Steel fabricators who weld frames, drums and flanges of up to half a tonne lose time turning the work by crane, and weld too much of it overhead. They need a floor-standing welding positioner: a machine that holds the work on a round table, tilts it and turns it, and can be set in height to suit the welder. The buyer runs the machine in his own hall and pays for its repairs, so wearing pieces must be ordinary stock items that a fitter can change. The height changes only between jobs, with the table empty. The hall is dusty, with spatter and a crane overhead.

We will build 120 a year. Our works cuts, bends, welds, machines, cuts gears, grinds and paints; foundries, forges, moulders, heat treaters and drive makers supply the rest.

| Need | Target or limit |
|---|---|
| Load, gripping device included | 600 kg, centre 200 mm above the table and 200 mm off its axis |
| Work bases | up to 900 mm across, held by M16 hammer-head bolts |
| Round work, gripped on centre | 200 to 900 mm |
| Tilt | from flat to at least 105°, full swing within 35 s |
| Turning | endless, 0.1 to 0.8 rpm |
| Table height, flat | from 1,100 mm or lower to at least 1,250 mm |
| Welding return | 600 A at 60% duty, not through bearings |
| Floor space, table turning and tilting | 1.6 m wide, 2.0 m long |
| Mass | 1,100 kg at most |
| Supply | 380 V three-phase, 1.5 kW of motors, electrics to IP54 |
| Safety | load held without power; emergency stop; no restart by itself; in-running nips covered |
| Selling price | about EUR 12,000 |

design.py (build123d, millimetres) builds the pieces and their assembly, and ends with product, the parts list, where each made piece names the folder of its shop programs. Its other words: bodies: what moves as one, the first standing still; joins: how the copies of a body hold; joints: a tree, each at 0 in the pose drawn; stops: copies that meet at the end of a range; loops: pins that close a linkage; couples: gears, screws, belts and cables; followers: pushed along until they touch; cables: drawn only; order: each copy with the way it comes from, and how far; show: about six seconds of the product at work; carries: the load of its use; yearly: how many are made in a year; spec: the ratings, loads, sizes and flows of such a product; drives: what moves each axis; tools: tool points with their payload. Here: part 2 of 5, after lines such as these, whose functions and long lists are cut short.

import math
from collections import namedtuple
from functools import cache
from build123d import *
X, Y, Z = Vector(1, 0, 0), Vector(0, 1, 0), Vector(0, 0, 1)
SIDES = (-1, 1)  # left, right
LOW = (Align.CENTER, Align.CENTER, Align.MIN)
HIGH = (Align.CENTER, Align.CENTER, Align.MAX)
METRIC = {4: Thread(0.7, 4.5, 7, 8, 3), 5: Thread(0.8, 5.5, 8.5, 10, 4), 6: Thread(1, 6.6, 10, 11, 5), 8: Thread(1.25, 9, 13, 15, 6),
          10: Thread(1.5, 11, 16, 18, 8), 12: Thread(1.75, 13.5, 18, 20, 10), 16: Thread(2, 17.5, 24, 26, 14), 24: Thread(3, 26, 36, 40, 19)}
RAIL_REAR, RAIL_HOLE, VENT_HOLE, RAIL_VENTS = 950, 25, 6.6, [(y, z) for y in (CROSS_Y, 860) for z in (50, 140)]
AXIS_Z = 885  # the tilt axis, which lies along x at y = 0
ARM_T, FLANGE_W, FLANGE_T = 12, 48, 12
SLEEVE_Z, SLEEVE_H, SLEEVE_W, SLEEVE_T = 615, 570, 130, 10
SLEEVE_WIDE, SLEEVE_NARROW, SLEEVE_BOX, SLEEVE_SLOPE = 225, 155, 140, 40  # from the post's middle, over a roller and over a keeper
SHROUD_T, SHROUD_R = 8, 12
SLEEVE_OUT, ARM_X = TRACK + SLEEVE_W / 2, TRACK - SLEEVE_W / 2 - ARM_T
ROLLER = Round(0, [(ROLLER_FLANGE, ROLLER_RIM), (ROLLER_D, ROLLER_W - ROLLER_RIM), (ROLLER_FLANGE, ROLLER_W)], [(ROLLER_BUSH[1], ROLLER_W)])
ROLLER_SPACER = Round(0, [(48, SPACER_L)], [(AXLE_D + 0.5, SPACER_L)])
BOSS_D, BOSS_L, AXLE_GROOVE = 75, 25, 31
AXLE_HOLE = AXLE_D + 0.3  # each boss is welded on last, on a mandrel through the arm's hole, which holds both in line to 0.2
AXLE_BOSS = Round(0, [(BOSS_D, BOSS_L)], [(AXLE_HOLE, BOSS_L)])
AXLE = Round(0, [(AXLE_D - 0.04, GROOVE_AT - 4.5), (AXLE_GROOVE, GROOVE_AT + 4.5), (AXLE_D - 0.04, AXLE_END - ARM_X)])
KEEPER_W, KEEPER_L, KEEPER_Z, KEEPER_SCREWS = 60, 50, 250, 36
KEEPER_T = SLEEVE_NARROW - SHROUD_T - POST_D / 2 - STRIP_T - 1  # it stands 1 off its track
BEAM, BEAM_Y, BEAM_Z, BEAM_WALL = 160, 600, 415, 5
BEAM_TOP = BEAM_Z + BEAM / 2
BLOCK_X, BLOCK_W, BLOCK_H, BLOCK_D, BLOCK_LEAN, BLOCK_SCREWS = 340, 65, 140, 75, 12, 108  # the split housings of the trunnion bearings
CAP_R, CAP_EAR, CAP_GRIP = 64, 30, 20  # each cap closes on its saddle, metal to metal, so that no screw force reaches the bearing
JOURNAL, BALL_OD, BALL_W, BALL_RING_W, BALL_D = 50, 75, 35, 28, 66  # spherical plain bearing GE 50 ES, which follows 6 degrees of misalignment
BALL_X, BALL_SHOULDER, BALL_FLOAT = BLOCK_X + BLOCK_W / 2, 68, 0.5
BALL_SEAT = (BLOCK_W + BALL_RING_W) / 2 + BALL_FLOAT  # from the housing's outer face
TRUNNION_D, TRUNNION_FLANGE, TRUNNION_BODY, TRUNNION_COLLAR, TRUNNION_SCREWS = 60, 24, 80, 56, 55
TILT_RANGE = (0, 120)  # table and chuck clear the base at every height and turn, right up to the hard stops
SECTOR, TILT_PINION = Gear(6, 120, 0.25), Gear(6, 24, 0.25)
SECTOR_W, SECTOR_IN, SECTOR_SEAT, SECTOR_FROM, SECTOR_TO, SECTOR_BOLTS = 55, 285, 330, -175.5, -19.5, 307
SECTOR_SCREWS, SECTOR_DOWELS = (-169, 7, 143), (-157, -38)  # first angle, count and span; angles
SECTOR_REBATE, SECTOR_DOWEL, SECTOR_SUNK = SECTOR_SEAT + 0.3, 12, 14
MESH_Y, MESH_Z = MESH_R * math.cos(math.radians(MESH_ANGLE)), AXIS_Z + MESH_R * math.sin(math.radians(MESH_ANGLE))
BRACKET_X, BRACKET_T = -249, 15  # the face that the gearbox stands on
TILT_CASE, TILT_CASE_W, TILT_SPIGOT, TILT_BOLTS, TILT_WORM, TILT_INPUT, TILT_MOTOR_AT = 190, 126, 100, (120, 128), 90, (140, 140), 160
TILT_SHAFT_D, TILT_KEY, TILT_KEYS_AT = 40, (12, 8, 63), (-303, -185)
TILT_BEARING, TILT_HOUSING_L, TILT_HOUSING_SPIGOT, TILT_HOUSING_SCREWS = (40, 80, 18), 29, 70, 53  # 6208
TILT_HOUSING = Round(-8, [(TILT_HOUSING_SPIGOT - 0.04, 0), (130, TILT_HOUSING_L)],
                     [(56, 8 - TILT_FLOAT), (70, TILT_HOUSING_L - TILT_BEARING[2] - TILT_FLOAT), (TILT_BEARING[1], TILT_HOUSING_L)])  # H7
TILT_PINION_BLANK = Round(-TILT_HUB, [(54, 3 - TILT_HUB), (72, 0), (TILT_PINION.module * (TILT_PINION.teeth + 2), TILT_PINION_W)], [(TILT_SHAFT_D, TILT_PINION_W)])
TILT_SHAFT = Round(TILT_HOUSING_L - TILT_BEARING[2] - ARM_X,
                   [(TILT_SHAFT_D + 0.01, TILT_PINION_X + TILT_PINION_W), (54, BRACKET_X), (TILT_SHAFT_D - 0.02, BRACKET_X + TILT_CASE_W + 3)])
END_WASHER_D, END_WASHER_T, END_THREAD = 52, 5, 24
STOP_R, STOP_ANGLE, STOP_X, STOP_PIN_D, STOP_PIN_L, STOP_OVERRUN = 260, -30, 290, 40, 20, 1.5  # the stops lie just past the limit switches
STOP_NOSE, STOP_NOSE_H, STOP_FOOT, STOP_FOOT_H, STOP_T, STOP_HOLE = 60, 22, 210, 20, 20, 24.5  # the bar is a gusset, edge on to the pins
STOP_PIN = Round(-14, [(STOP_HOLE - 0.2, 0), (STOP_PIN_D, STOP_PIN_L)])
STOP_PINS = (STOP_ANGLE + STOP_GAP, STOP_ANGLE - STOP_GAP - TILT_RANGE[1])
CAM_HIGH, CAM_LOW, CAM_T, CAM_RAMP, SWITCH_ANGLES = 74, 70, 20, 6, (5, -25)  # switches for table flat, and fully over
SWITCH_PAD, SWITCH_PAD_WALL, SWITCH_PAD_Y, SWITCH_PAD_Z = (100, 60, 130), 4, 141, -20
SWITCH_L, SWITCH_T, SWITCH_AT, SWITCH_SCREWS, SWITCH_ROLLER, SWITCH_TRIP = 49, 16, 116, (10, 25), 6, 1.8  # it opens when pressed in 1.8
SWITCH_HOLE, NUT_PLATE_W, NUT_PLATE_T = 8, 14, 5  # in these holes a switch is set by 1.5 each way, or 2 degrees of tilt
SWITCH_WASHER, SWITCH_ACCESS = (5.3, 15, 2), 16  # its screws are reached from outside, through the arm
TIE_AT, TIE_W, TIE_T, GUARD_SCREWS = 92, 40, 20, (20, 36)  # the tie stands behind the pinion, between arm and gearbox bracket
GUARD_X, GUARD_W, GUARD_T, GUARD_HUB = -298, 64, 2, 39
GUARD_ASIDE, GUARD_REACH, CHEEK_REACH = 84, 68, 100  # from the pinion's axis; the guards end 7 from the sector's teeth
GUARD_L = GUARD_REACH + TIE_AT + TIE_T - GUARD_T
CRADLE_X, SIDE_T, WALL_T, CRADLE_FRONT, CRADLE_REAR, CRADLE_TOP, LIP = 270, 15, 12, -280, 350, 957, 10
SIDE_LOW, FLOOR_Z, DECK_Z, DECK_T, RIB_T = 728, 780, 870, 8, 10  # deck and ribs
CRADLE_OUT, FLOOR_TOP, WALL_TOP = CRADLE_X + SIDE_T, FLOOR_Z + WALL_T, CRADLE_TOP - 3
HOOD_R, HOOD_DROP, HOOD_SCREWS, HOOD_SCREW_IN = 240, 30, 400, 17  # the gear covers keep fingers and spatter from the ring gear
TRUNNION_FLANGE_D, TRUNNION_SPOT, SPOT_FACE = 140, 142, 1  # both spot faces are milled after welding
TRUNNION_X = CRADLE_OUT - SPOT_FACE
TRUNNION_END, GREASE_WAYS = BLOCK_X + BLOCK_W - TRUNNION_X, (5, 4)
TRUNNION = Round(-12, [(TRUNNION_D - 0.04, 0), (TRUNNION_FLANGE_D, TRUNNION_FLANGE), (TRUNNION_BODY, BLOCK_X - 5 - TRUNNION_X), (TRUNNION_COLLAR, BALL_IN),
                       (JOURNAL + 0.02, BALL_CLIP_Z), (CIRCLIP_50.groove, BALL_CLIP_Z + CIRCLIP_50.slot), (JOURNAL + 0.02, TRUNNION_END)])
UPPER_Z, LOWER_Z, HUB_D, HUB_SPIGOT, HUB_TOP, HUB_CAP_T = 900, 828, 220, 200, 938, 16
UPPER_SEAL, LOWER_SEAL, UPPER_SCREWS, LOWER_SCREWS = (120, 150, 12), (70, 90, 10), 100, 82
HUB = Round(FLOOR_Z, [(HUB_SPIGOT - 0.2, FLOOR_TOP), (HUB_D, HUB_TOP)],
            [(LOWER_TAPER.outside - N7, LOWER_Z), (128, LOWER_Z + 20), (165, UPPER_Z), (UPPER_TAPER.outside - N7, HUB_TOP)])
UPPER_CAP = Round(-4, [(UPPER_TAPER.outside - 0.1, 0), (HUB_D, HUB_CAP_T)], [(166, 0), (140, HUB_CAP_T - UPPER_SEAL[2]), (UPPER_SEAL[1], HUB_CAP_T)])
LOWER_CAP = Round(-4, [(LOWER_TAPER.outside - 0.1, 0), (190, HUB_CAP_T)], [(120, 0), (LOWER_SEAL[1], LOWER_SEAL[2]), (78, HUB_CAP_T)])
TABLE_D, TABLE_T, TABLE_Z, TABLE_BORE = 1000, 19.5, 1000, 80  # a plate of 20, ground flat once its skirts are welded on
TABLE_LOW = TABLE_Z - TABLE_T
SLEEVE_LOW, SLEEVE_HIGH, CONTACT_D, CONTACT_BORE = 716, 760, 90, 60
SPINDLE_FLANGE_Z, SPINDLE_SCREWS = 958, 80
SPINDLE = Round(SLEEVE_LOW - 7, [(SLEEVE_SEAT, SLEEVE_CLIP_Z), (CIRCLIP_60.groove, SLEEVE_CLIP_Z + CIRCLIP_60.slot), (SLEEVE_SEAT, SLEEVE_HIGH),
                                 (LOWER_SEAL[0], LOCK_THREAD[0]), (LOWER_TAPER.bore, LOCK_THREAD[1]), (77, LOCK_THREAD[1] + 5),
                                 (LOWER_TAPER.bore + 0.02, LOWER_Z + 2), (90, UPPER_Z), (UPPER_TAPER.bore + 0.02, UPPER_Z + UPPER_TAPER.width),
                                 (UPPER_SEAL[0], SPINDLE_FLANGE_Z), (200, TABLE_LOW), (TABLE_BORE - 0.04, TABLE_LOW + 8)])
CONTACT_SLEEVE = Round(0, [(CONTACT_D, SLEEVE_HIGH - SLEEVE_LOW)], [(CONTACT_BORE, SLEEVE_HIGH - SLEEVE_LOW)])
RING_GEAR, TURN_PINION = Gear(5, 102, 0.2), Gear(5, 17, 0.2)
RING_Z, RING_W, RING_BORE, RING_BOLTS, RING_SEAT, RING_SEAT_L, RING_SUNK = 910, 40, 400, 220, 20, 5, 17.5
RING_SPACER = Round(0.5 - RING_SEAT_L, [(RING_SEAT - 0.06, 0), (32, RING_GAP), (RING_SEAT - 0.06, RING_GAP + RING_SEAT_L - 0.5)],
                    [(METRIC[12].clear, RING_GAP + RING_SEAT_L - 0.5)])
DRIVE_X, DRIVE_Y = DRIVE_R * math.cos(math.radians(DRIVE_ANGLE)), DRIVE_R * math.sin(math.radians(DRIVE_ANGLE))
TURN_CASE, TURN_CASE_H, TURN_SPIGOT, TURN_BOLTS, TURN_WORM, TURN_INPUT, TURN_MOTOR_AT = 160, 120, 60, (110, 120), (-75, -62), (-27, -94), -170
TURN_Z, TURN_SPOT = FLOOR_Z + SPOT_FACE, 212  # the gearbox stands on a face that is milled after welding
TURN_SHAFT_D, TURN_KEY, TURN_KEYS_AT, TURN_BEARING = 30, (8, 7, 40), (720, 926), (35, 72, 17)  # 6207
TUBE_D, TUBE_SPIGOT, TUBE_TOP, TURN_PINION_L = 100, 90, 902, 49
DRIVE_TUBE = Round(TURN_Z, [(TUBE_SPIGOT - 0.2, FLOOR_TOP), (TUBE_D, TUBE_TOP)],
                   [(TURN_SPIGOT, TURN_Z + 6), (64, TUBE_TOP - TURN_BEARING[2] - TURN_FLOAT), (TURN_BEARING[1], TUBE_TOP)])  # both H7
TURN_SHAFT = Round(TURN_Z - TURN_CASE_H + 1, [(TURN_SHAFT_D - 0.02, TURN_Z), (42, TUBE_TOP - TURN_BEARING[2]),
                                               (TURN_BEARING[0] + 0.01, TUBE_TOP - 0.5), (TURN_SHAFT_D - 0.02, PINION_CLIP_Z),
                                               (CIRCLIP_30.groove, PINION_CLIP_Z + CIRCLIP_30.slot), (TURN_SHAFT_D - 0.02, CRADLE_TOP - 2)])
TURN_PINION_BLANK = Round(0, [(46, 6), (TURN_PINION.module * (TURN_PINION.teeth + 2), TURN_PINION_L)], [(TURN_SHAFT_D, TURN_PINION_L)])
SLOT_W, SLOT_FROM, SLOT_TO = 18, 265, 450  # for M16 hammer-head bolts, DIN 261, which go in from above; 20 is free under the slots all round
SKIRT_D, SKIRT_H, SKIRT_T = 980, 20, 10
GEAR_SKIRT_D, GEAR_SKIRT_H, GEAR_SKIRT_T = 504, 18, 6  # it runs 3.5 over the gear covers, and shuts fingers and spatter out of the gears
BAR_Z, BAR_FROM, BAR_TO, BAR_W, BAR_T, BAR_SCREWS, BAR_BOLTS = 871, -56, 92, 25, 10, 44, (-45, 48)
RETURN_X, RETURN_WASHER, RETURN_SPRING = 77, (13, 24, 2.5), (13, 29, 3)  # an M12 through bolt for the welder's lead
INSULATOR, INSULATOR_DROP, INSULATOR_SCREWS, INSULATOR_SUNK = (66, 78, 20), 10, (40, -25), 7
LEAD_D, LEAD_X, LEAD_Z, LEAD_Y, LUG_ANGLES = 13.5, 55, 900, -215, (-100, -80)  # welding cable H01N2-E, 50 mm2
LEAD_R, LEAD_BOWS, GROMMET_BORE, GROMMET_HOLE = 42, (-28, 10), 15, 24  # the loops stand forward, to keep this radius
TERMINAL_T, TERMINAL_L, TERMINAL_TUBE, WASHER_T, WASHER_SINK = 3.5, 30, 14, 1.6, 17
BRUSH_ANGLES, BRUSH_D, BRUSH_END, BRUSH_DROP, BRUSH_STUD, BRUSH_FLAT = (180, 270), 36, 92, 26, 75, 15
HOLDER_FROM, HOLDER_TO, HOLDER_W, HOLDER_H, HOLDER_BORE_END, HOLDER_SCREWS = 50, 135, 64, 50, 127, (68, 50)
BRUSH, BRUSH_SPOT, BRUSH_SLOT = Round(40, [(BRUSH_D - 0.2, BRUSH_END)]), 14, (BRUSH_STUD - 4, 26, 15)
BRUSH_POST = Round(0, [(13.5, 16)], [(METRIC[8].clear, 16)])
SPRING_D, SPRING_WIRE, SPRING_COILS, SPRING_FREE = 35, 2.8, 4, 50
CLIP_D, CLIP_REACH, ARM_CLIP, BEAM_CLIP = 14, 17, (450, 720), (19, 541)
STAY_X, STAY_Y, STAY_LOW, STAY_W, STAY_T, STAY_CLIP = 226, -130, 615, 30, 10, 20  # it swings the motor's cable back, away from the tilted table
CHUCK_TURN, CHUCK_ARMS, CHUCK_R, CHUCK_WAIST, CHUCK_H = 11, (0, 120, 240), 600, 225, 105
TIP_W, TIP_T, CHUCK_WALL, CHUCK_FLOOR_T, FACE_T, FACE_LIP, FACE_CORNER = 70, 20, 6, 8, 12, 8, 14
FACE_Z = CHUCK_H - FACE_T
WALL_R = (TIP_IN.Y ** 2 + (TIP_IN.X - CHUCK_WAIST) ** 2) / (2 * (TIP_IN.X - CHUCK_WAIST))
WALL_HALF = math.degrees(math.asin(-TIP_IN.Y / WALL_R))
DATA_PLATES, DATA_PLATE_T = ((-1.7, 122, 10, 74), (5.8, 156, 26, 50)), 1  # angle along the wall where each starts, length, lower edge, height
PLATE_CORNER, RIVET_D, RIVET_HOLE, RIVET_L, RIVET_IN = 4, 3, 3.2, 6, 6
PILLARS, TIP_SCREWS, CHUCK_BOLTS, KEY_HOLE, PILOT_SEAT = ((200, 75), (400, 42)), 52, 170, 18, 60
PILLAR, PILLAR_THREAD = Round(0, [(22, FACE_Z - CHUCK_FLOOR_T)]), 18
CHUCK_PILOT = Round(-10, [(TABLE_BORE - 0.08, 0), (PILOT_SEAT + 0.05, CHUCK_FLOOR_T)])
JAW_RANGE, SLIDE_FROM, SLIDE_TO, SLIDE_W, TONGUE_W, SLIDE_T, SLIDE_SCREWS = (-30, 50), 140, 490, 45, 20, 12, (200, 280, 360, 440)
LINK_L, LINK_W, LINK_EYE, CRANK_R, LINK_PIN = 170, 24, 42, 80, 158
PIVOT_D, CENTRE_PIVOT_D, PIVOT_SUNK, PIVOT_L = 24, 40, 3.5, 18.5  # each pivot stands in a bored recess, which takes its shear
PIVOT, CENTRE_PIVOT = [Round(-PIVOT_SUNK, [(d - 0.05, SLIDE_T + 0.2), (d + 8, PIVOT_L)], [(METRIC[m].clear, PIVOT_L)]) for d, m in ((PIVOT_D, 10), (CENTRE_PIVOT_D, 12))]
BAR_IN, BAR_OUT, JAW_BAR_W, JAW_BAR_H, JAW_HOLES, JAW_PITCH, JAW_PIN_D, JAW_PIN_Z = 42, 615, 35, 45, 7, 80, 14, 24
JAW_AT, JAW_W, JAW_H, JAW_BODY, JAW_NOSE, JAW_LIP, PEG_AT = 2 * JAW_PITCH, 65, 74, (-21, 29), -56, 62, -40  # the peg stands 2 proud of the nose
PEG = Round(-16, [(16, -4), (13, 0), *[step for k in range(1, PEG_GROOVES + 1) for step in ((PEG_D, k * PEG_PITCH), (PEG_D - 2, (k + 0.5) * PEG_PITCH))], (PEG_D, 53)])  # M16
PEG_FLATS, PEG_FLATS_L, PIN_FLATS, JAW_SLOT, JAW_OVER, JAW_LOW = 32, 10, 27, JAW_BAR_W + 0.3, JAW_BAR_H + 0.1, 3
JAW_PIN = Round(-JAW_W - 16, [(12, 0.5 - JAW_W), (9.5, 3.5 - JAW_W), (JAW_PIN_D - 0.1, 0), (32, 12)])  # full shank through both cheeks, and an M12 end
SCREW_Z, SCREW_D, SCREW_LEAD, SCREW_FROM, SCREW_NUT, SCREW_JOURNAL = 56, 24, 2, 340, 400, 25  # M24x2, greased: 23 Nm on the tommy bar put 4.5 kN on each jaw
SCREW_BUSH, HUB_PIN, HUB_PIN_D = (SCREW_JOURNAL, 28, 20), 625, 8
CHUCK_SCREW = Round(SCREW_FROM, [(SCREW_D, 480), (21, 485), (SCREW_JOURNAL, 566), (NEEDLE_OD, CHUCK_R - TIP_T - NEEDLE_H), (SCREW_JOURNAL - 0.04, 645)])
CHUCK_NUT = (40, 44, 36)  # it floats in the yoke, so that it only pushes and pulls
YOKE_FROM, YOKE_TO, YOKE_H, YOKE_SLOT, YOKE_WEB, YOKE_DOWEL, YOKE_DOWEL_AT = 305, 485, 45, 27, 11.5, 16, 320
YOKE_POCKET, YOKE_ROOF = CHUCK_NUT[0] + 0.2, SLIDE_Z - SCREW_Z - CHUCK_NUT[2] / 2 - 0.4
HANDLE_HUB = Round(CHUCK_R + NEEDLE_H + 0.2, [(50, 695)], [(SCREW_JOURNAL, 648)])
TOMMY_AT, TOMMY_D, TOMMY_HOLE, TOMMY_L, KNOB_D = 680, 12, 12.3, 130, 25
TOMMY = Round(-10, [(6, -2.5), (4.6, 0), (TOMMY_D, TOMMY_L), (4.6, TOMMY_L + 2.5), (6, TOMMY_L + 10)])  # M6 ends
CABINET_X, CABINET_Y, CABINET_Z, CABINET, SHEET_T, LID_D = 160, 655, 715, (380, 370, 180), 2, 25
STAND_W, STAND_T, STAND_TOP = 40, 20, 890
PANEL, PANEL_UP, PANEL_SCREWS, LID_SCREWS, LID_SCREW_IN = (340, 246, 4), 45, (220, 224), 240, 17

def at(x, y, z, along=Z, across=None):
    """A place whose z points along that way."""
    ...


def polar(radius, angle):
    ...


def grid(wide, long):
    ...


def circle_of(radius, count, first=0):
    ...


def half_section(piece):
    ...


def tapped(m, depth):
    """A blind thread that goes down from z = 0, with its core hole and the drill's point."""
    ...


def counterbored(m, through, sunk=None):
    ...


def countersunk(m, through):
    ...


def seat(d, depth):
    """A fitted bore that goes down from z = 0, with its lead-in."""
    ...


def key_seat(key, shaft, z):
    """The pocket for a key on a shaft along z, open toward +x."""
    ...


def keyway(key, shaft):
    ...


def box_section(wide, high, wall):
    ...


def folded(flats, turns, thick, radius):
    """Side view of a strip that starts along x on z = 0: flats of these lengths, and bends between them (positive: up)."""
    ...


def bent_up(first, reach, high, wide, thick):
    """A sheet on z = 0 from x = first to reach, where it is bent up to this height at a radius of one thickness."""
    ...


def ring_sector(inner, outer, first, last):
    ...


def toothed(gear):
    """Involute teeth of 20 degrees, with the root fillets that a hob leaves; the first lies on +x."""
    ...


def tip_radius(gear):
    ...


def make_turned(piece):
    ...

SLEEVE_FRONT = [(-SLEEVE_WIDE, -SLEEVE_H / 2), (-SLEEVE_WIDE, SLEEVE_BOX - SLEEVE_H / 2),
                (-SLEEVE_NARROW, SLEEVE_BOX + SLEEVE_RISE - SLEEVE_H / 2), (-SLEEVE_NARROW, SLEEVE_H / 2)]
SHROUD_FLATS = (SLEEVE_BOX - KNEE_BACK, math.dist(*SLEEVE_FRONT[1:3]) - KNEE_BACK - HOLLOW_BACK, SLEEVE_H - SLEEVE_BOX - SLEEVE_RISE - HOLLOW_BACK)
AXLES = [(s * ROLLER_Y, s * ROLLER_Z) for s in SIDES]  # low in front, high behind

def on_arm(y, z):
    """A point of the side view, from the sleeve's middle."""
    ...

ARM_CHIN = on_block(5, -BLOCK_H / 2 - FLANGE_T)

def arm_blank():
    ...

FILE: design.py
def make_left_arm():
    with BuildPart() as arm:
        add(arm_blank())
        with Locations([at(*p, 0, -Z) for p in AXLES]):
            add(seat(AXLE_HOLE, ARM_T), mode=Mode.SUBTRACT)
        with Locations(Pos(*on_arm(MESH_Y, MESH_Z), ARM_T)):  # for the tilt shaft's bearing housing
            add(seat(TILT_HOUSING_SPIGOT, ARM_T), mode=Mode.SUBTRACT)
        with Locations([at(*on_arm(MESH_Y, MESH_Z), 0, -Z) * p for p in circle_of(TILT_HOUSING_SCREWS, 4, 45)]):
            add(countersunk(8, ARM_T), mode=Mode.SUBTRACT)
    return arm.part


def make_right_arm():
    with BuildPart() as arm:
        add(arm_blank())
        with Locations([(*p, ARM_T) for p in AXLES]):
            add(seat(AXLE_HOLE, ARM_T), mode=Mode.SUBTRACT)
        with Locations([Pos(*on_arm(0, AXIS_Z)) * switch_place(a) * p for a in SWITCH_ANGLES for p in SWITCH_HOLES]):
            Hole(SWITCH_ACCESS / 2)
        with Locations(on_arm(ARM_CLIP[0], ARM_CLIP[1] + CLIP_REACH)):
            Hole(6 / 2)  # M6
    return arm.part


def make_arm_flange():
    with BuildPart() as flange:
        Box(math.dist(ARM_CHIN, SLEEVE_FRONT[0]), FLANGE_T, FLANGE_W, align=Align.MIN)
    return flange.part


def make_shroud():
    with BuildPart() as shroud:
        extrude(folded(SHROUD_FLATS, (SLEEVE_SLOPE, -SLEEVE_SLOPE), SHROUD_T, SHROUD_R), SLEEVE_W / 2, both=True)
        with Locations([(SLEEVE_H / 2 + KEEPER_Z, s * KEEPER_SCREWS / 2, SLEEVE_WIDE - SLEEVE_NARROW) for s in SIDES]):
            Hole(METRIC[8].clear / 2, 2 * SHROUD_T)
    return shroud.part


def make_keeper():
    with BuildPart() as keeper:
        Box(KEEPER_L, KEEPER_W, KEEPER_T, align=LOW)
        with GridLocations(0, KEEPER_SCREWS, 1, 2):
            Hole(8 / 2)  # M8
    return keeper.part


def make_beam():
    with BuildPart() as beam:
        extrude(box_section(BEAM, BEAM, BEAM_WALL), ARM_X, both=True)
        with Locations(at(BEAM_CLIP[1] - BEAM_Y, BEAM / 2, BEAM_CLIP[0], Y)):
            Hole(6 / 2, 2 * BEAM_WALL)  # M6
    return beam.part


def make_axle_boss():
    with BuildPart() as boss:
        revolve(half_section(AXLE_BOSS), Axis.Z)
        with Locations(at(0, BOSS_D / 2, BOSS_L / 2, Y)):
            Hole(8 / 2, BOSS_D / 2)  # M8
    return boss.part


def make_axle():
    return make_turned(AXLE)


def make_roller():
    return make_turned(ROLLER)


def make_roller_spacer():
    return make_turned(ROLLER_SPACER)


def make_saddle():
    with BuildPart() as saddle:
        with BuildSketch():
            Rectangle(BLOCK_D, BLOCK_H, align=(Align.MIN, Align.CENTER))
            Circle(BALL_SHOULDER / 2, mode=Mode.SUBTRACT)
        extrude(amount=BLOCK_W)
        with Locations((0, 0, BLOCK_W)):
            Hole(BALL_OD / 2, BALL_SEAT)  # H7
        with Locations([at(0, s * BLOCK_SCREWS / 2, BLOCK_W / 2, -X) for s in SIDES]):
            add(tapped(16, 30), mode=Mode.SUBTRACT)
    return saddle.part


def make_bearing_cap():
    with BuildPart() as cap:
        with BuildSketch() as side:
            Circle(CAP_R)
            Rectangle(2 * CAP_EAR, BLOCK_H)
            fillet(side.vertices().filter_by_position(Axis.Y, -CAP_R, CAP_R), 12)
            Circle(BALL_SHOULDER / 2, mode=Mode.SUBTRACT)
            split(bisect_by=Plane.YZ, keep=Keep.BOTTOM)
        extrude(amount=BLOCK_W)
        with Locations((0, 0, BLOCK_W)):
            Hole(BALL_OD / 2, BALL_SEAT)  # H7
        with Locations([at(-CAP_R, s * BLOCK_SCREWS / 2, BLOCK_W / 2, -X) for s in SIDES]):
            add(counterbored(16, CAP_R, CAP_R - CAP_GRIP), mode=Mode.SUBTRACT)
    return cap.part


def make_gearbox_bracket():
    half, foot, low = TILT_CASE / 2, BEAM_Y - MESH_Y, BEAM_TOP - MESH_Z
    with BuildPart() as bracket:
        with BuildSketch():
            Polygon((-half, 60), (-half, -half), (foot - 68, low), (foot + 68, low), (half, half), (-60, half), align=None)
        extrude(amount=-BRACKET_T)
        add(seat(TILT_SPIGOT, BRACKET_T), mode=Mode.SUBTRACT)
        with Locations(grid(*TILT_BOLTS)):
            Hole(12 / 2)  # M12
    return bracket.part


def make_stand():
    with BuildPart() as stand:
        Box(STAND_W, STAND_T, STAND_TOP - BEAM_TOP, align=LOW)
        with Locations([at(0, 0, CABINET_Z + PANEL_UP + s * PANEL_SCREWS[1] / 2 - BEAM_TOP, Y) for s in SIDES]):
            Hole(8 / 2)  # M8
    return stand.part


def switch_place(angle):
    """In the side view about the tilt axis; its x points away from the cam."""
    return Rot(0, 0, angle) * Pos(SWITCH_AT, 0)


SWITCH_HOLES = [Pos(SWITCH_SCREWS[0], s * SWITCH_SCREWS[1] / 2) for s in SIDES]


def make_switch_pad():
    wide, deep, long = SWITCH_PAD
    with BuildPart() as pad:
        extrude(at(SWITCH_PAD_Y, SWITCH_PAD_Z, deep / 2, Y) * box_section(wide, deep, SWITCH_PAD_WALL), long / 2, both=True)
        with Locations([switch_place(a) * p for a in SWITCH_ANGLES for p in SWITCH_HOLES]):
            Hole(SWITCH_HOLE / 2, 2 * SWITCH_PAD_WALL)
            with Locations((0, 0, deep)):
                Hole(SWITCH_ACCESS / 2, 2 * SWITCH_PAD_WALL)
    return pad.part


def make_nut_plate():
    with BuildPart() as plate:  # it lies on the switch, and shifts with it
        with BuildSketch():
            with Locations((SWITCH_SCREWS[0], 0)):
                SlotCenterToCenter(SWITCH_SCREWS[1], NUT_PLATE_W, rotation=90)
        extrude(amount=NUT_PLATE_T)
        with Locations(SWITCH_HOLES):
            Hole(5 / 2)  # M5
    return plate.part


def make_bracket_tie():
    with BuildPart() as tie:
        with Locations((0, -ARM_X - GUARD_X)):
            Box(TIE_W, ARM_X + BRACKET_X - BRACKET_T, TIE_T, align=(Align.CENTER, Align.MIN, Align.MAX))
        with Locations(grid(*GUARD_SCREWS)):
            Hole(6 / 2)  # M6
    return tie.part


GUARD_BACK, GUARD_SIDE, GUARD_AXIS = GUARD_L / 2 + 2 * GUARD_T, GUARD_W / 2 + 2 * GUARD_T, GUARD_REACH - GUARD_L / 2


def pinion_guard(hand):
    """Half of the tilt pinion's case: a back that is screwed to the tie, and on this hand a cheek that covers the mesh."""
    high, bend = GUARD_ASIDE - 0.5, 2 * GUARD_T
    with BuildPart() as guard:
        add(bent_up(-GUARD_L / 2, GUARD_BACK, high, GUARD_W, GUARD_T))
        add(Rot(0, 0, 90 * hand) * bent_up(0, GUARD_SIDE, bend + 2, GUARD_L, GUARD_T))
        with BuildSketch(Plane.XZ.offset(-hand * (GUARD_SIDE - GUARD_T / 2))):
            nose, tie, under_tie = GUARD_AXIS - CHEEK_REACH, GUARD_AXIS + TIE_AT - 2, GUARD_ASIDE - TIE_W / 2 - 2
            Polygon((-GUARD_L / 2, bend + 2), (GUARD_L / 2, bend + 2), (GUARD_L / 2, under_tie), (tie, under_tie), (tie, high), (nose, high), (nose, high / 2), align=None)
            with Locations((GUARD_AXIS, GUARD_ASIDE)):
                Circle(GUARD_HUB, mode=Mode.SUBTRACT)
        extrude(amount=GUARD_T / 2, both=True)
        with Locations([at(GUARD_BACK, s * GUARD_SCREWS[1] / 2, GUARD_ASIDE - GUARD_SCREWS[0] / 2, X) for s in SIDES]):
            Hole(METRIC[6].clear / 2, bend)
    return guard.part


def make_upper_guard():
    return pinion_guard(-1)


def make_lower_guard():
    return pinion_guard(1)


def make_stop_bar():
    high = ARM_X - STOP_X
    half = [(STOP_FOOT / 2, 0), (STOP_FOOT / 2, STOP_FOOT_H), (STOP_NOSE / 2, high - STOP_NOSE_H), (STOP_NOSE / 2, high)]
    with BuildPart() as bar:
        with BuildSketch():
            Polygon(*half, *[(-x, y) for x, y in half[::-1]], align=None)
        extrude(amount=STOP_T / 2, both=True)
    return bar.part


# Tilt drive

def make_tilt_housing():
    with BuildPart() as housing:
        revolve(half_section(TILT_HOUSING), Axis.Z)
        with PolarLocations(TILT_HOUSING_SCREWS, 4, 45):
            Hole(8 / 2)  # M8
    return housing.part


def make_tilt_shaft():
    with BuildPart() as shaft:
        revolve(half_section(TILT_SHAFT), Axis.Z)
        add([key_seat(TILT_KEY, TILT_SHAFT_D, z) for z in TILT_KEYS_AT], mode=Mode.SUBTRACT)
        with Locations((0, 0, TILT_SHAFT.outside[-1][1])):
            add(tapped(10, END_THREAD), mode=Mode.SUBTRACT)
    return shaft.part


def pinion(blank, gear, key):
    with BuildPart() as wheel:
        revolve(half_section(blank), Axis.Z)
        with BuildSketch():
            Circle(tip_radius(gear) + 2)
            add(toothed(gear), mode=Mode.SUBTRACT)
            add(keyway(key, blank.inside[0][0]))
        extrude(amount=100, both=True, mode=Mode.SUBTRACT)
    return wheel.part


def make_tilt_pinion():
    return pinion(TILT_PINION_BLANK, TILT_PINION, TILT_KEY)


def make_end_washer():
    return make_ring(METRIC[10].clear, END_WASHER_D, END_WASHER_T)


SECTOR_SCREW_PLACES = [Pos(*polar(SECTOR_BOLTS, SECTOR_SCREWS[0] + k * SECTOR_SCREWS[2] / (SECTOR_SCREWS[1] - 1))) for k in range(SECTOR_SCREWS[1])]
SECTOR_DOWEL_PLACES = [Pos(*polar(SECTOR_BOLTS, a)) for a in SECTOR_DOWELS]


def make_sector():
    with BuildPart() as sector:
        extrude(toothed(SECTOR) & ring_sector(SECTOR_IN, tip_radius(SECTOR) + 5, SECTOR_FROM, SECTOR_TO), SECTOR_W, dir=Z)
        with Locations((0, 0, SECTOR_W)):
            Cylinder(SECTOR_REBATE, SIDE_T, align=HIGH, mode=Mode.SUBTRACT)  # rebate for the cradle's side
        with Locations([p * Rot(180, 0, 0) for p in SECTOR_SCREW_PLACES]):
            add(counterbored(12, SECTOR_W, SECTOR_SUNK), mode=Mode.SUBTRACT)
        with Locations(SECTOR_DOWEL_PLACES):
            Hole(SECTOR_DOWEL / 2)
    return sector.part


def make_trunnion():
    with BuildPart() as trunnion:
        revolve(half_section(TRUNNION), Axis.Z)
        with Locations((0, 0, TRUNNION_FLANGE)):
            with PolarLocations(TRUNNION_SCREWS, 6):
                add(counterbored(12, TRUNNION_FLANGE), mode=Mode.SUBTRACT)
            with PolarLocations(TRUNNION_SCREWS, 2, 90):
                Hole(6 / 2)  # M6, for the cam
        with Locations((0, 0, TRUNNION_END)):  # grease way
            add(tapped(6, 8), mode=Mode.SUBTRACT)
            Hole(GREASE_WAYS[0] / 2, BLOCK_W / 2 + 4)
        with Locations(at(0, JOURNAL / 2 + 1, BALL_X - TRUNNION_X, Y)):
            Hole(GREASE_WAYS[1] / 2, JOURNAL / 2 + 1)
    return trunnion.part


def make_stop_pin():
    return make_turned(STOP_PIN)


def ramp_lead():
    """The angle from the place on a ramp where a switch opens to the ramp's top."""
    top = Vector(CAM_HIGH, 0)
    normal = (top - Vector(polar(CAM_LOW, -CAM_RAMP))).cross(Z).normalized()
    return -math.degrees(math.atan2(normal.Y, normal.X) + math.acos((normal.dot(top) + SWITCH_ROLLER) / (CAM_LOW + SWITCH_TRIP + SWITCH_ROLLER)))


def make_limit_cam():
    first, last = SWITCH_ANGLES[1] - TILT_RANGE[1] - ramp_lead(), SWITCH_ANGLES[0] - TILT_RANGE[0] + ramp_lead()
    with BuildPart() as cam:
        with BuildSketch():
            with BuildLine():
                high = CenterArc((0, 0), CAM_HIGH, last, 360 + first - last)
                low = CenterArc((0, 0), CAM_LOW, first + CAM_RAMP, last - first - 2 * CAM_RAMP)
                Line(high @ 1, low @ 0)
                Line(low @ 1, high @ 0)
            make_face()
            Circle(TRUNNION_BODY / 2 + 0.25, mode=Mode.SUBTRACT)
        extrude(amount=CAM_T)
        with PolarLocations(TRUNNION_SCREWS, 2, 90):
            Hole(METRIC[6].clear / 2)
    return cam.part


# Cradle

def trunnion_holes(face):
    """The spot face, the spigot's seat and six M12 holes, from the outer face of a side."""
    return [face * Cylinder(TRUNNION_SPOT / 2, SPOT_FACE, align=HIGH, mode=Mode.PRIVATE), face * Pos(0, 0, -SPOT_FACE) * seat(TRUNNION_D, SIDE_T),
            *[face * p * Cylinder(12 / 2, SIDE_T, align=HIGH, mode=Mode.PRIVATE) for p in circle_of(TRUNNION_SCREWS, 6)]]


def make_left_side():
    front, rear, top = CRADLE_FRONT - LIP, CRADLE_REAR, CRADLE_TOP - AXIS_Z
    with BuildPart() as side:
        with BuildSketch():
            with BuildLine():
                rim = CenterArc((0, 0), SECTOR_SEAT, SECTOR_FROM, SECTOR_TO + 1 - SECTOR_FROM)
                Polyline(rim @ 1, (rear, (rim @ 1).Y), (rear, top), (front, top), (front, (rim @ 0).Y), rim @ 0)
            make_face()
        extrude(amount=SIDE_T)
        add(trunnion_holes(at(0, 0, 0, -Z)), mode=Mode.SUBTRACT)
        with Locations(SECTOR_SCREW_PLACES):
            Hole(12 / 2)  # M12
        with Locations(SECTOR_DOWEL_PLACES):
            Hole(SECTOR_DOWEL / 2)
    return side.part


def make_right_side():
    with BuildPart() as side:
        with BuildSketch() as outline:
            with Locations((CRADLE_FRONT - LIP, SIDE_LOW - AXIS_Z)):
                Rectangle(CRADLE_REAR - CRADLE_FRONT + LIP, CRADLE_TOP - SIDE_LOW, align=Align.MIN)
            fillet(outline.vertices().group_by(Axis.Y)[0], 15)
        extrude(amount=SIDE_T)
        add(trunnion_holes(Pos(0, 0, SIDE_T)), mode=Mode.SUBTRACT)
        with Locations([polar(STOP_R, a) for a in STOP_PINS]):
            Hole(STOP_HOLE / 2)
    return side.part


def make_rear_wall():
    with BuildPart() as wall:
        Box(2 * CRADLE_X, WALL_TOP - FLOOR_TOP, WALL_T, align=(Align.CENTER, Align.MIN, Align.MAX))
        with Locations([(s * HOOD_SCREWS / 2, CRADLE_TOP + GUARD_T - HOOD_SCREW_IN - FLOOR_TOP) for s in SIDES]):
            Hole(6 / 2)  # M6
    return wall.part


def make_front_wall():
    with BuildPart() as wall:
        add(make_rear_wall())
        with Locations([(s * LEAD_X, LEAD_Z - FLOOR_TOP) for s in SIDES]):
            Hole(GROMMET_HOLE / 2)
        with Locations([(s * INSULATOR_SCREWS[0] / 2, BAR_Z + INSULATOR_SCREWS[1] - FLOOR_TOP) for s in SIDES]):
            Hole(8 / 2)  # M8
    return wall.part


def make_cradle_floor():
    with BuildPart() as floor:
        with Locations((0, CRADLE_FRONT - LIP + 2)):
            Box(2 * CRADLE_X, CRADLE_REAR - CRADLE_FRONT + LIP - 2, WALL_T, align=(Align.CENTER, Align.MIN, Align.MIN))
        Hole(HUB_SPIGOT / 2 + 0.1)
        with Locations((DRIVE_X, DRIVE_Y)):
            Hole(TUBE_SPIGOT / 2 + 0.1)
            Cylinder(TURN_SPOT / 2, SPOT_FACE, align=LOW, mode=Mode.SUBTRACT)
            with GridLocations(*TURN_BOLTS, 2, 2):
                Hole(10 / 2)  # M10
        with Locations([(s * LEAD_X, LEAD_Y) for s in SIDES]):
            Hole(GROMMET_HOLE / 2)
    return floor.part


def make_cable_stay():
    with BuildPart() as stay:
        Box(STAY_T, STAY_W, FLOOR_Z - STAY_LOW, align=(Align.MIN, Align.CENTER, Align.MIN))
        with Locations(at(0, 0, STAY_CLIP, X)):
            Hole(6 / 2)  # M6
    return stay.part


HOOD_REACHES, HOOD_FLANGE_W = (GUARD_T - CRADLE_FRONT, GUARD_T + CRADLE_REAR), 2 * CRADLE_X - 16


def hood_holes(reach):
    return [at(reach, s * HOOD_SCREWS / 2, HOOD_SCREW_IN, X) for s in SIDES]


def gear_cover(reach):
    """It is fitted upside down: it lies on the cradle's sides, and its flange is screwed to the end wall."""
    with BuildPart() as cover:
        add(bent_up(0.5, reach, HOOD_DROP, HOOD_FLANGE_W, GUARD_T))
        with Locations((0.5, 0)):
            Box(reach - 2 * GUARD_T - 0.5, 2 * CRADLE_OUT, GUARD_T, align=(Align.MIN, Align.CENTER, Align.MIN))
        Hole(HOOD_R)
        with Locations(hood_holes(reach)):
            Hole(METRIC[6].clear / 2, 2 * GUARD_T)
    return cover.part


def make_front_gear_cover():
    return gear_cover(HOOD_REACHES[0])


def make_rear_gear_cover():
    return gear_cover(HOOD_REACHES[1])


def make_deck():
    with BuildPart() as deck:
        with BuildSketch():
            with Locations((0, CRADLE_FRONT + WALL_T)):
                Rectangle(2 * CRADLE_X, CRADLE_REAR - CRADLE_FRONT - 2 * WALL_T, align=(Align.CENTER, Align.MIN))
            Circle(HUB_D / 2 + 0.2, mode=Mode.SUBTRACT)
            with Locations((DRIVE_X, DRIVE_Y)):
                Circle(TUBE_D / 2 + 0.2, mode=Mode.SUBTRACT)
            with Locations([(s * LEAD_X, LEAD_Y - 10) for s in SIDES]):
                SlotOverall(60, 26, rotation=90, mode=Mode.SUBTRACT)  # the brush leads pass here
        extrude(amount=DECK_T)
    return deck.part


def make_rib():
    with BuildPart() as rib:
        with BuildSketch() as outline:
            Rectangle(-CRADLE_FRONT - WALL_T - HUB_D / 2, DECK_Z - FLOOR_TOP, align=Align.MIN)
            chamfer(outline.vertices().group_by(Axis.Y)[0], 10)  # clear of the welds
        extrude(amount=RIB_T / 2, both=True)
    return rib.part


def make_hub():
    with BuildPart() as hub:
        revolve(half_section(HUB), Axis.Z)
        with Locations([Pos(0, 0, HUB_TOP) * p for p in circle_of(UPPER_SCREWS, 6)], [at(0, 0, FLOOR_Z, -Z) * p for p in circle_of(LOWER_SCREWS, 4, 45)]):
            add(tapped(8, 16), mode=Mode.SUBTRACT)
    return hub.part


def make_drive_tube():
    return make_turned(DRIVE_TUBE)


def make_upper_cap():
    with BuildPart() as cap:
        revolve(half_section(UPPER_CAP), Axis.Z)
        with Locations([Pos(0, 0, HUB_CAP_T) * p for p in circle_of(UPPER_SCREWS, 6)]):
            add(counterbored(8, HUB_CAP_T), mode=Mode.SUBTRACT)
    return cap.part


HOLDER_HOLES = [Pos(HOLDER_SCREWS[0], s * HOLDER_SCREWS[1] / 2) for s in SIDES]


def make_lower_cap():
    with BuildPart() as cap:  # it is fitted upside down
        revolve(half_section(LOWER_CAP), Axis.Z)
        with Locations([Pos(0, 0, HUB_CAP_T) * p for p in circle_of(LOWER_SCREWS, 4, 45)]):
            add(counterbored(8, HUB_CAP_T), mode=Mode.SUBTRACT)
        with Locations([Rot(0, 0, -a) * p * Pos(0, 0, HUB_CAP_T) for a in BRUSH_ANGLES for p in HOLDER_HOLES]):
            add(tapped(6, 10.5), mode=Mode.SUBTRACT)  # blind, so that no grease passes the seal
    return cap.part


def make_spindle():
    with BuildPart() as spindle:
        revolve(half_section(SPINDLE), Axis.Z)
        with PolarLocations(SPINDLE_SCREWS, 8, 22.5):
            with Locations((0, 0, TABLE_LOW)):
                Hole(12 / 2, TABLE_LOW - SPINDLE_FLANGE_Z)  # M12
    return spindle.part


def make_turn_shaft():
    with BuildPart() as shaft:
        revolve(half_section(TURN_SHAFT), Axis.Z)
        add([key_seat(TURN_KEY, TURN_SHAFT_D, z) for z in TURN_KEYS_AT], mode=Mode.SUBTRACT)
        with Locations(at(0, 0, TURN_SHAFT.start, -Z)):
            add(tapped(10, END_THREAD), mode=Mode.SUBTRACT)
    return shaft.part


def make_turn_pinion():
    return pinion(TURN_PINION_BLANK, TURN_PINION, TURN_KEY)


RING_PLACES = circle_of(RING_BOLTS, 8, 22.5)


def make_ring_gear():
    with BuildPart() as gear:
        extrude(toothed(RING_GEAR), RING_W, dir=Z)
        Hole(RING_BORE / 2)
        with Locations([p * Rot(180, 0, 0) for p in RING_PLACES]):
            add(counterbored(12, RING_W, RING_SUNK), mode=Mode.SUBTRACT)
        with Locations([p * Pos(0, 0, RING_W) for p in RING_PLACES]):
            add(seat(RING_SEAT, RING_SEAT_L), mode=Mode.SUBTRACT)
    return gear.part


def make_ring_spacer():
    return make_turned(RING_SPACER)


def make_table():
    with BuildPart() as table:
        Cylinder(TABLE_D / 2, TABLE_T, align=LOW)
        with BuildSketch():
            with PolarLocations((SLOT_FROM + SLOT_TO) / 2, 4):
                SlotOverall(SLOT_TO - SLOT_FROM, SLOT_W)
        extrude(amount=TABLE_T, mode=Mode.SUBTRACT)
        with PolarLocations(CHUCK_BOLTS, 4):
            Hole(16 / 2)  # M16, for the chuck
        with Locations((0, 0, TABLE_T)):
            add(seat(TABLE_BORE, TABLE_T), mode=Mode.SUBTRACT)  # 80 H7
            with PolarLocations(SPINDLE_SCREWS, 8, 22.5):
                add(counterbored(12, TABLE_T), mode=Mode.SUBTRACT)
        with Locations([p * Rot(180, 0, 0) for p in RING_PLACES]):
            Hole(12 / 2)  # M12
            add(seat(RING_SEAT, RING_SEAT_L), mode=Mode.SUBTRACT)
    return table.part


def make_skirt():
    with BuildPart() as skirt:
        Cylinder(SKIRT_D / 2, SKIRT_H)
        Hole(SKIRT_D / 2 - SKIRT_T)
    return skirt.part


def make_gear_skirt():
    return make_ring(GEAR_SKIRT_D - 2 * GEAR_SKIRT_T, GEAR_SKIRT_D, GEAR_SKIRT_H)


# Welding return

def make_contact_sleeve():
    return make_turned(CONTACT_SLEEVE)


def make_brush_holder():
    with BuildPart() as holder:
        with Locations((HOLDER_FROM, 0)):
            Box(HOLDER_TO - HOLDER_FROM, HOLDER_W, HOLDER_H, align=(Align.MIN, Align.CENTER, Align.MAX))
        with Locations(at(HOLDER_FROM, 0, -BRUSH_DROP, -X)):
            add(seat(BRUSH_D, HOLDER_BORE_END - HOLDER_FROM), mode=Mode.SUBTRACT)
        with BuildSketch(Plane.XY.offset(-HOLDER_H)):  # the terminal follows the brush as it wears
            with Locations((BRUSH_SLOT[0], 0)):
                SlotOverall(*BRUSH_SLOT[1:])
        extrude(amount=HOLDER_H - BRUSH_DROP, mode=Mode.SUBTRACT)
        with Locations(HOLDER_HOLES):
            Hole(METRIC[6].clear / 2)
    return holder.part


def make_brush():
    with BuildPart() as brush:
        revolve(half_section(BRUSH), Axis.Z)
        with Locations(at(0, 0, 0, Y)):
            Hole(CONTACT_D / 2)
        with Locations(at(0, -BRUSH_FLAT, BRUSH_STUD, -Y)):
            Cylinder(BRUSH_SPOT / 2, BRUSH_D, align=LOW, mode=Mode.SUBTRACT)
            add(tapped(8, 14), mode=Mode.SUBTRACT)
    return brush.part


def make_brush_post():
    return make_turned(BRUSH_POST)


def make_brush_spring():
    with BuildPart() as spring:
        Cylinder(SPRING_D / 2, HOLDER_BORE_END - BRUSH_END, align=LOW)
        Hole(SPRING_D / 2 - SPRING_WIRE)
    return spring.part


INSULATOR_HOLES = [Pos(s * INSULATOR_SCREWS[0] / 2, INSULATOR_SCREWS[1]) for s in SIDES]
BAR_HOLES = [Pos(s * BAR_SCREWS / 2, 0) for s in SIDES]


def make_insulator():
    with BuildPart() as block:
        with Locations((0, -INSULATOR_DROP)):
            Box(*INSULATOR, align=LOW)
        with Locations((0, 0, INSULATOR[2])):
            with Locations(INSULATOR_HOLES):
                CounterBoreHole(METRIC[8].clear / 2, WASHER_SINK / 2, INSULATOR_SUNK)
            with Locations(BAR_HOLES):
                Hole(6 / 2)  # M6
    return block.part


def make_bus_bar():
    with BuildPart() as bar:
        with Locations((BAR_FROM, 0)):
            Box(BAR_TO - BAR_FROM, BAR_W, BAR_T, align=(Align.MIN, Align.CENTER, Align.MIN))
        with Locations(BAR_HOLES):
            Hole(METRIC[6].clear / 2)
        with Locations([(x, 0) for x in BAR_BOLTS]):
            Hole(8 / 2)  # M8
        with Locations((RETURN_X, 0)):
            Hole(METRIC[12].clear / 2)
    return bar.part

# Chuck

def star(tip, grow):
    """The chuck's plan, standing out by grow from the face of its walls."""
    centre = Vector(polar(CHUCK_WAIST + WALL_R, 60))
    half = centre.Y - math.sqrt((WALL_R - grow) ** 2 - (centre.X - tip) ** 2)
    with BuildSketch() as plan:
        with BuildLine():
            for a in CHUCK_ARMS:
                end = Line(*[Vector(tip, s * half).rotate(Axis.Z, a) for s in SIDES])
                ThreePointArc(end @ 1, polar(CHUCK_WAIST + grow, a + 60), Vector(tip, -half).rotate(Axis.Z, a + 120))
        make_face()
    return plan.sketch


ARM_TURNS = [Rot(0, 0, a) for a in CHUCK_ARMS]
PILLAR_PLACES = [arm * Pos(r, s * aside) for arm in ARM_TURNS for r, aside in PILLARS for s in SIDES]
TIP_HOLES = [Pos(CHUCK_R - TIP_T / 2, s * TIP_SCREWS / 2) for s in SIDES]


def make_chuck_floor():
    with BuildPart() as floor:  # its underside is masked, to pass the welding current
        extrude(star(CHUCK_R - TIP_T, -CHUCK_WALL), CHUCK_FLOOR_T, dir=Z)
        with Locations(at(0, 0, 0, -Z)):
            add(seat(PILOT_SEAT, CHUCK_FLOOR_T), mode=Mode.SUBTRACT)
        with PolarLocations(CHUCK_BOLTS, 4, -CHUCK_TURN):
            Hole(METRIC[16].clear / 2)
    return floor.part


def make_chuck_wall():
    with BuildPart() as wall:
        extrude(Pos(WALL_R, 0) * ring_sector(WALL_R, WALL_R + CHUCK_WALL, 180 - WALL_HALF, 180 + WALL_HALF), FACE_Z, dir=Z)
    return wall.part


def on_wall(first, along, z):
    """A place on a wall's hollow face, this far along from the angle first, with its z out of the face."""
    return Pos(WALL_R, 0) * Rot(0, 0, -first - math.degrees(along / WALL_R)) * at(-WALL_R, 0, z, X)


def rivet_places(first, long, low, high):
    return [on_wall(first, along, low + z) for along in (RIVET_IN, long - RIVET_IN) for z in (RIVET_IN, high - RIVET_IN)]


RIVETS = rivet_places(*DATA_PLATES[0])


def make_plate_wall():
    with BuildPart() as wall:
        add(make_chuck_wall())
        with Locations(RIVETS):
            Hole(RIVET_D / 2, 2 * CHUCK_WALL)
    return wall.part


def data_plate(first, long, low, high):
    with BuildPart() as plate:
        extrude(Pos(WALL_R, 0, low) * ring_sector(WALL_R - DATA_PLATE_T, WALL_R, 180 - first - math.degrees(long / WALL_R), 180 - first), high, dir=Z)
        fillet(plate.edges().sort_by(SortBy.LENGTH)[:4], PLATE_CORNER)
    return plate.part


def make_type_plate():
    with BuildPart() as plate:
        add(data_plate(*DATA_PLATES[0]))
        with Locations(RIVETS):
            Hole(RIVET_HOLE / 2, 2 * DATA_PLATE_T)
    return plate.part


def make_load_plate():
    return data_plate(*DATA_PLATES[1])


def make_chuck_tip():
    with BuildPart() as tip:
        Box(TIP_T, TIP_W, FACE_Z, align=LOW)
        with Locations((0, 0, FACE_Z)):
            with GridLocations(0, TIP_SCREWS, 1, 2):
                add(tapped(6, 12), mode=Mode.SUBTRACT)
    return tip.part


def make_screw_tip():
    with BuildPart() as tip:
        add(make_chuck_tip())
        with Locations(at(TIP_T / 2, 0, SCREW_Z, X)):
            add(seat(SCREW_BUSH[1], TIP_T), mode=Mode.SUBTRACT)
    return tip.part


def make_pillar():
    with BuildPart() as pillar:
        revolve(half_section(PILLAR), Axis.Z)
        with Locations((0, 0, PILLAR.outside[-1][1])):
            add(tapped(10, PILLAR_THREAD), mode=Mode.SUBTRACT)
    return pillar.part


def make_chuck_pilot():
    return make_turned(CHUCK_PILOT)


def make_chuck_face():
    with BuildPart() as face:
        extrude(star(CHUCK_R + FACE_LIP, FACE_LIP), FACE_T, dir=Z)
        fillet(face.edges().filter_by(Axis.Z), FACE_CORNER)
        with BuildSketch():  # under the jaw bars
            with PolarLocations((SLIDE_FROM + SLIDE_TO + sum(JAW_RANGE)) / 2, 3):
                SlotOverall(SLIDE_TO + JAW_RANGE[1] - SLIDE_FROM - JAW_RANGE[0] + 0.2, TONGUE_W + 0.2)
        extrude(amount=FACE_T, mode=Mode.SUBTRACT)
        Hole(12 / 2)  # M12
        with Locations(at(0, 0, 0, -Z)):
            add(seat(CENTRE_PIVOT_D, PIVOT_SUNK), mode=Mode.SUBTRACT)
        with PolarLocations(CHUCK_BOLTS, 4, -CHUCK_TURN):
            Hole(KEY_HOLE / 2)  # for the key, so that the chuck comes off whole
        with Locations((0, 0, FACE_T)):
            with Locations(PILLAR_PLACES):
                add(countersunk(10, FACE_T), mode=Mode.SUBTRACT)
            with Locations([arm * p for arm in ARM_TURNS for p in TIP_HOLES]):
                add(countersunk(6, FACE_T), mode=Mode.SUBTRACT)
    return face.part


def make_jaw_slide():
    with BuildPart() as slide:
        with Locations((SLIDE_FROM, 0)):
            Box(SLIDE_TO - SLIDE_FROM, SLIDE_W, SLIDE_T, align=(Align.MIN, Align.CENTER, Align.MIN))
        with BuildSketch(Plane.XY.offset(SLIDE_T)):
            with Locations(((SLIDE_FROM + SLIDE_TO) / 2, 0)):
                SlotOverall(SLIDE_TO - SLIDE_FROM, TONGUE_W)
        extrude(amount=FACE_T + 0.15)
        with Locations([at(x, 0, 0, -Z) for x in SLIDE_SCREWS]):
            add(counterbored(10, 2 * FACE_T + 1), mode=Mode.SUBTRACT)
        with Locations(at(YOKE_DOWEL_AT, 0, 0, -Z)):
            add(seat(YOKE_DOWEL, FACE_T + 2), mode=Mode.SUBTRACT)
        with Locations(at(LINK_PIN, 0, 0, -Z)):
            Hole(10 / 2)  # M10
            add(seat(PIVOT_D, PIVOT_SUNK), mode=Mode.SUBTRACT)
    return slide.part


def make_nut_yoke():
    with BuildPart() as yoke:  # it is dowelled and screwed under the first slide, and drops over the nut
        with Locations((YOKE_FROM, 0)):
            Box(YOKE_TO - YOKE_FROM, SLIDE_W, YOKE_H, align=(Align.MIN, Align.CENTER, Align.MAX))
        with Locations((SCREW_NUT, 0, -YOKE_WEB)):
            Box(2 * (YOKE_TO - YOKE_FROM), YOKE_SLOT, YOKE_H, align=HIGH, mode=Mode.SUBTRACT)
        with Locations((SCREW_NUT, 0, -YOKE_ROOF)):
            Box(YOKE_POCKET, 2 * SLIDE_W, YOKE_H, align=HIGH, mode=Mode.SUBTRACT)
        with Locations([at(x, 0, -YOKE_WEB, -Z) for x in SLIDE_SCREWS[2:]]):
            add(countersunk(10, YOKE_WEB), mode=Mode.SUBTRACT)
        with Locations((YOKE_DOWEL_AT, 0)):
            Hole(YOKE_DOWEL / 2)
    return yoke.part


def make_jaw_bar():
    with BuildPart() as bar:
        with Locations((BAR_IN, 0)):
            Box(BAR_OUT - BAR_IN, JAW_BAR_W, JAW_BAR_H, align=(Align.MIN, Align.CENTER, Align.MIN))
        with Locations([at(JAW_PITCH * (k + 1), 0, JAW_PIN_Z, Y) for k in range(JAW_HOLES)]):
            Hole(JAW_PIN_D / 2)
        with Locations([at(x, 0, 0, -Z) for x in SLIDE_SCREWS]):
            add(tapped(10, 20), mode=Mode.SUBTRACT)
    return bar.part


def make_jaw():
    with BuildPart() as jaw:
        with BuildSketch(Plane.XZ):
            Polygon((JAW_BODY[0], JAW_LOW), (JAW_BODY[1], JAW_LOW), (JAW_BODY[1], JAW_H), (JAW_BODY[0], JAW_H),
                    (JAW_BODY[0], JAW_LIP), (JAW_NOSE, JAW_LIP), (JAW_NOSE, JAW_OVER), (JAW_BODY[0], JAW_OVER), align=None)
        extrude(amount=JAW_W / 2, both=True)
        Box(200, JAW_SLOT, JAW_OVER, align=LOW, mode=Mode.SUBTRACT)
        with Locations(at(0, -JAW_W / 2, JAW_PIN_Z, -Y)):
            Hole(JAW_PIN_D / 2)
        with Locations((PEG_AT, 0)):
            Hole(16 / 2)  # M16
    return jaw.part


def make_jaw_peg():
    with BuildPart() as peg:
        revolve(half_section(PEG), Axis.Z)
        with Locations([(0, s * (PEG_FLATS / 2 + 5), PEG.outside[-1][1]) for s in SIDES]):
            Box(40, 10, PEG_FLATS_L, align=HIGH, mode=Mode.SUBTRACT)  # flats for a spanner
    return peg.part


def make_jaw_pin():
    with BuildPart() as pin:  # its head is knurled
        revolve(half_section(JAW_PIN), Axis.Z)
        with Locations([(0, s * (PIN_FLATS / 2 + 5)) for s in SIDES]):
            Box(40, 10, 20, align=LOW, mode=Mode.SUBTRACT)  # a spanner holds it here against the lock nut
    return pin.part


def make_spider():
    with BuildPart() as spider:
        with BuildSketch():
            Circle(CRANK_R + LINK_EYE / 2)
        extrude(amount=SLIDE_T)
        Hole(CENTRE_PIVOT_D / 2)
        with PolarLocations(CRANK_R, 3, 60):
            Hole(VENT_HOLE / 2)  # they hold it on the mill
        with Locations([p * Rot(180, 0, 0) for p in circle_of(CRANK_R, 3)]):
            Hole(10 / 2)  # M10
            add(seat(PIVOT_D, PIVOT_SUNK), mode=Mode.SUBTRACT)
    return spider.part


def make_link():
    with BuildPart() as link:
        with BuildSketch() as outline:
            Rectangle(LINK_L, LINK_W, align=(Align.MIN, Align.CENTER))
            with Locations((0, 0), (LINK_L, 0)):
                Circle(LINK_EYE / 2)
            fillet([v for v in outline.vertices() if abs(abs(v.Y) - LINK_W / 2) < 0.01], 15)
        extrude(amount=SLIDE_T)
        with Locations((0, 0), (LINK_L, 0)):
            Hole(PIVOT_D / 2)
    return link.part


def make_pivot():
    return make_turned(PIVOT)


def make_centre_pivot():
    return make_turned(CENTRE_PIVOT)


def make_chuck_screw():
    with BuildPart() as screw:
        revolve(half_section(CHUCK_SCREW), Axis.Z)
        with Locations(at(0, 0, HUB_PIN, X)):
            Hole(HUB_PIN_D / 2)
    return screw.part


def make_chuck_nut():
    with BuildPart() as nut:
        Box(*CHUCK_NUT)
        with Locations(at(0, 0, 0, X)):
            Hole(SCREW_D / 2)  # M24x2
    return nut.part


def make_handle_hub():
    with BuildPart() as hub:
        revolve(half_section(HANDLE_HUB), Axis.Z)
        with Locations(at(0, 0, HUB_PIN, X)):
            Hole(HUB_PIN_D / 2)
        with Locations(at(0, 0, TOMMY_AT, Y)):
            Hole(TOMMY_HOLE / 2)
    return hub.part


def make_tommy_bar():
    return make_turned(TOMMY)


# Control cabinet

def tray(wide, high, deep):
    """A sheet with four sides folded up at a radius of one thickness."""
    bend = 2 * SHEET_T
    with BuildPart() as sheet:
        for turn, across, along in ((0, wide, high), (90, high, wide)):
            for flip in (0, 180):
                with Locations(Rot(0, 0, turn + flip) * Pos(across / 2 - SHEET_T / 2, 0, bend + 1)):
                    Box(SHEET_T, along - bend - 0.6, deep - bend - 1, align=LOW)
                extrude(Rot(0, 0, turn + flip) * folded((across / 2 - bend, 2), (90,), SHEET_T, SHEET_T), along / 2 - bend, both=True)
    return sheet.part


def panel_screws():
    return [Pos(0, PANEL_UP) * p for p in grid(*PANEL_SCREWS)]


def device_screws(device):
    return [Pos(device.x + s * (device.w / 2 - 8), device.y + s * (device.h / 2 + 6)) for s in SIDES]
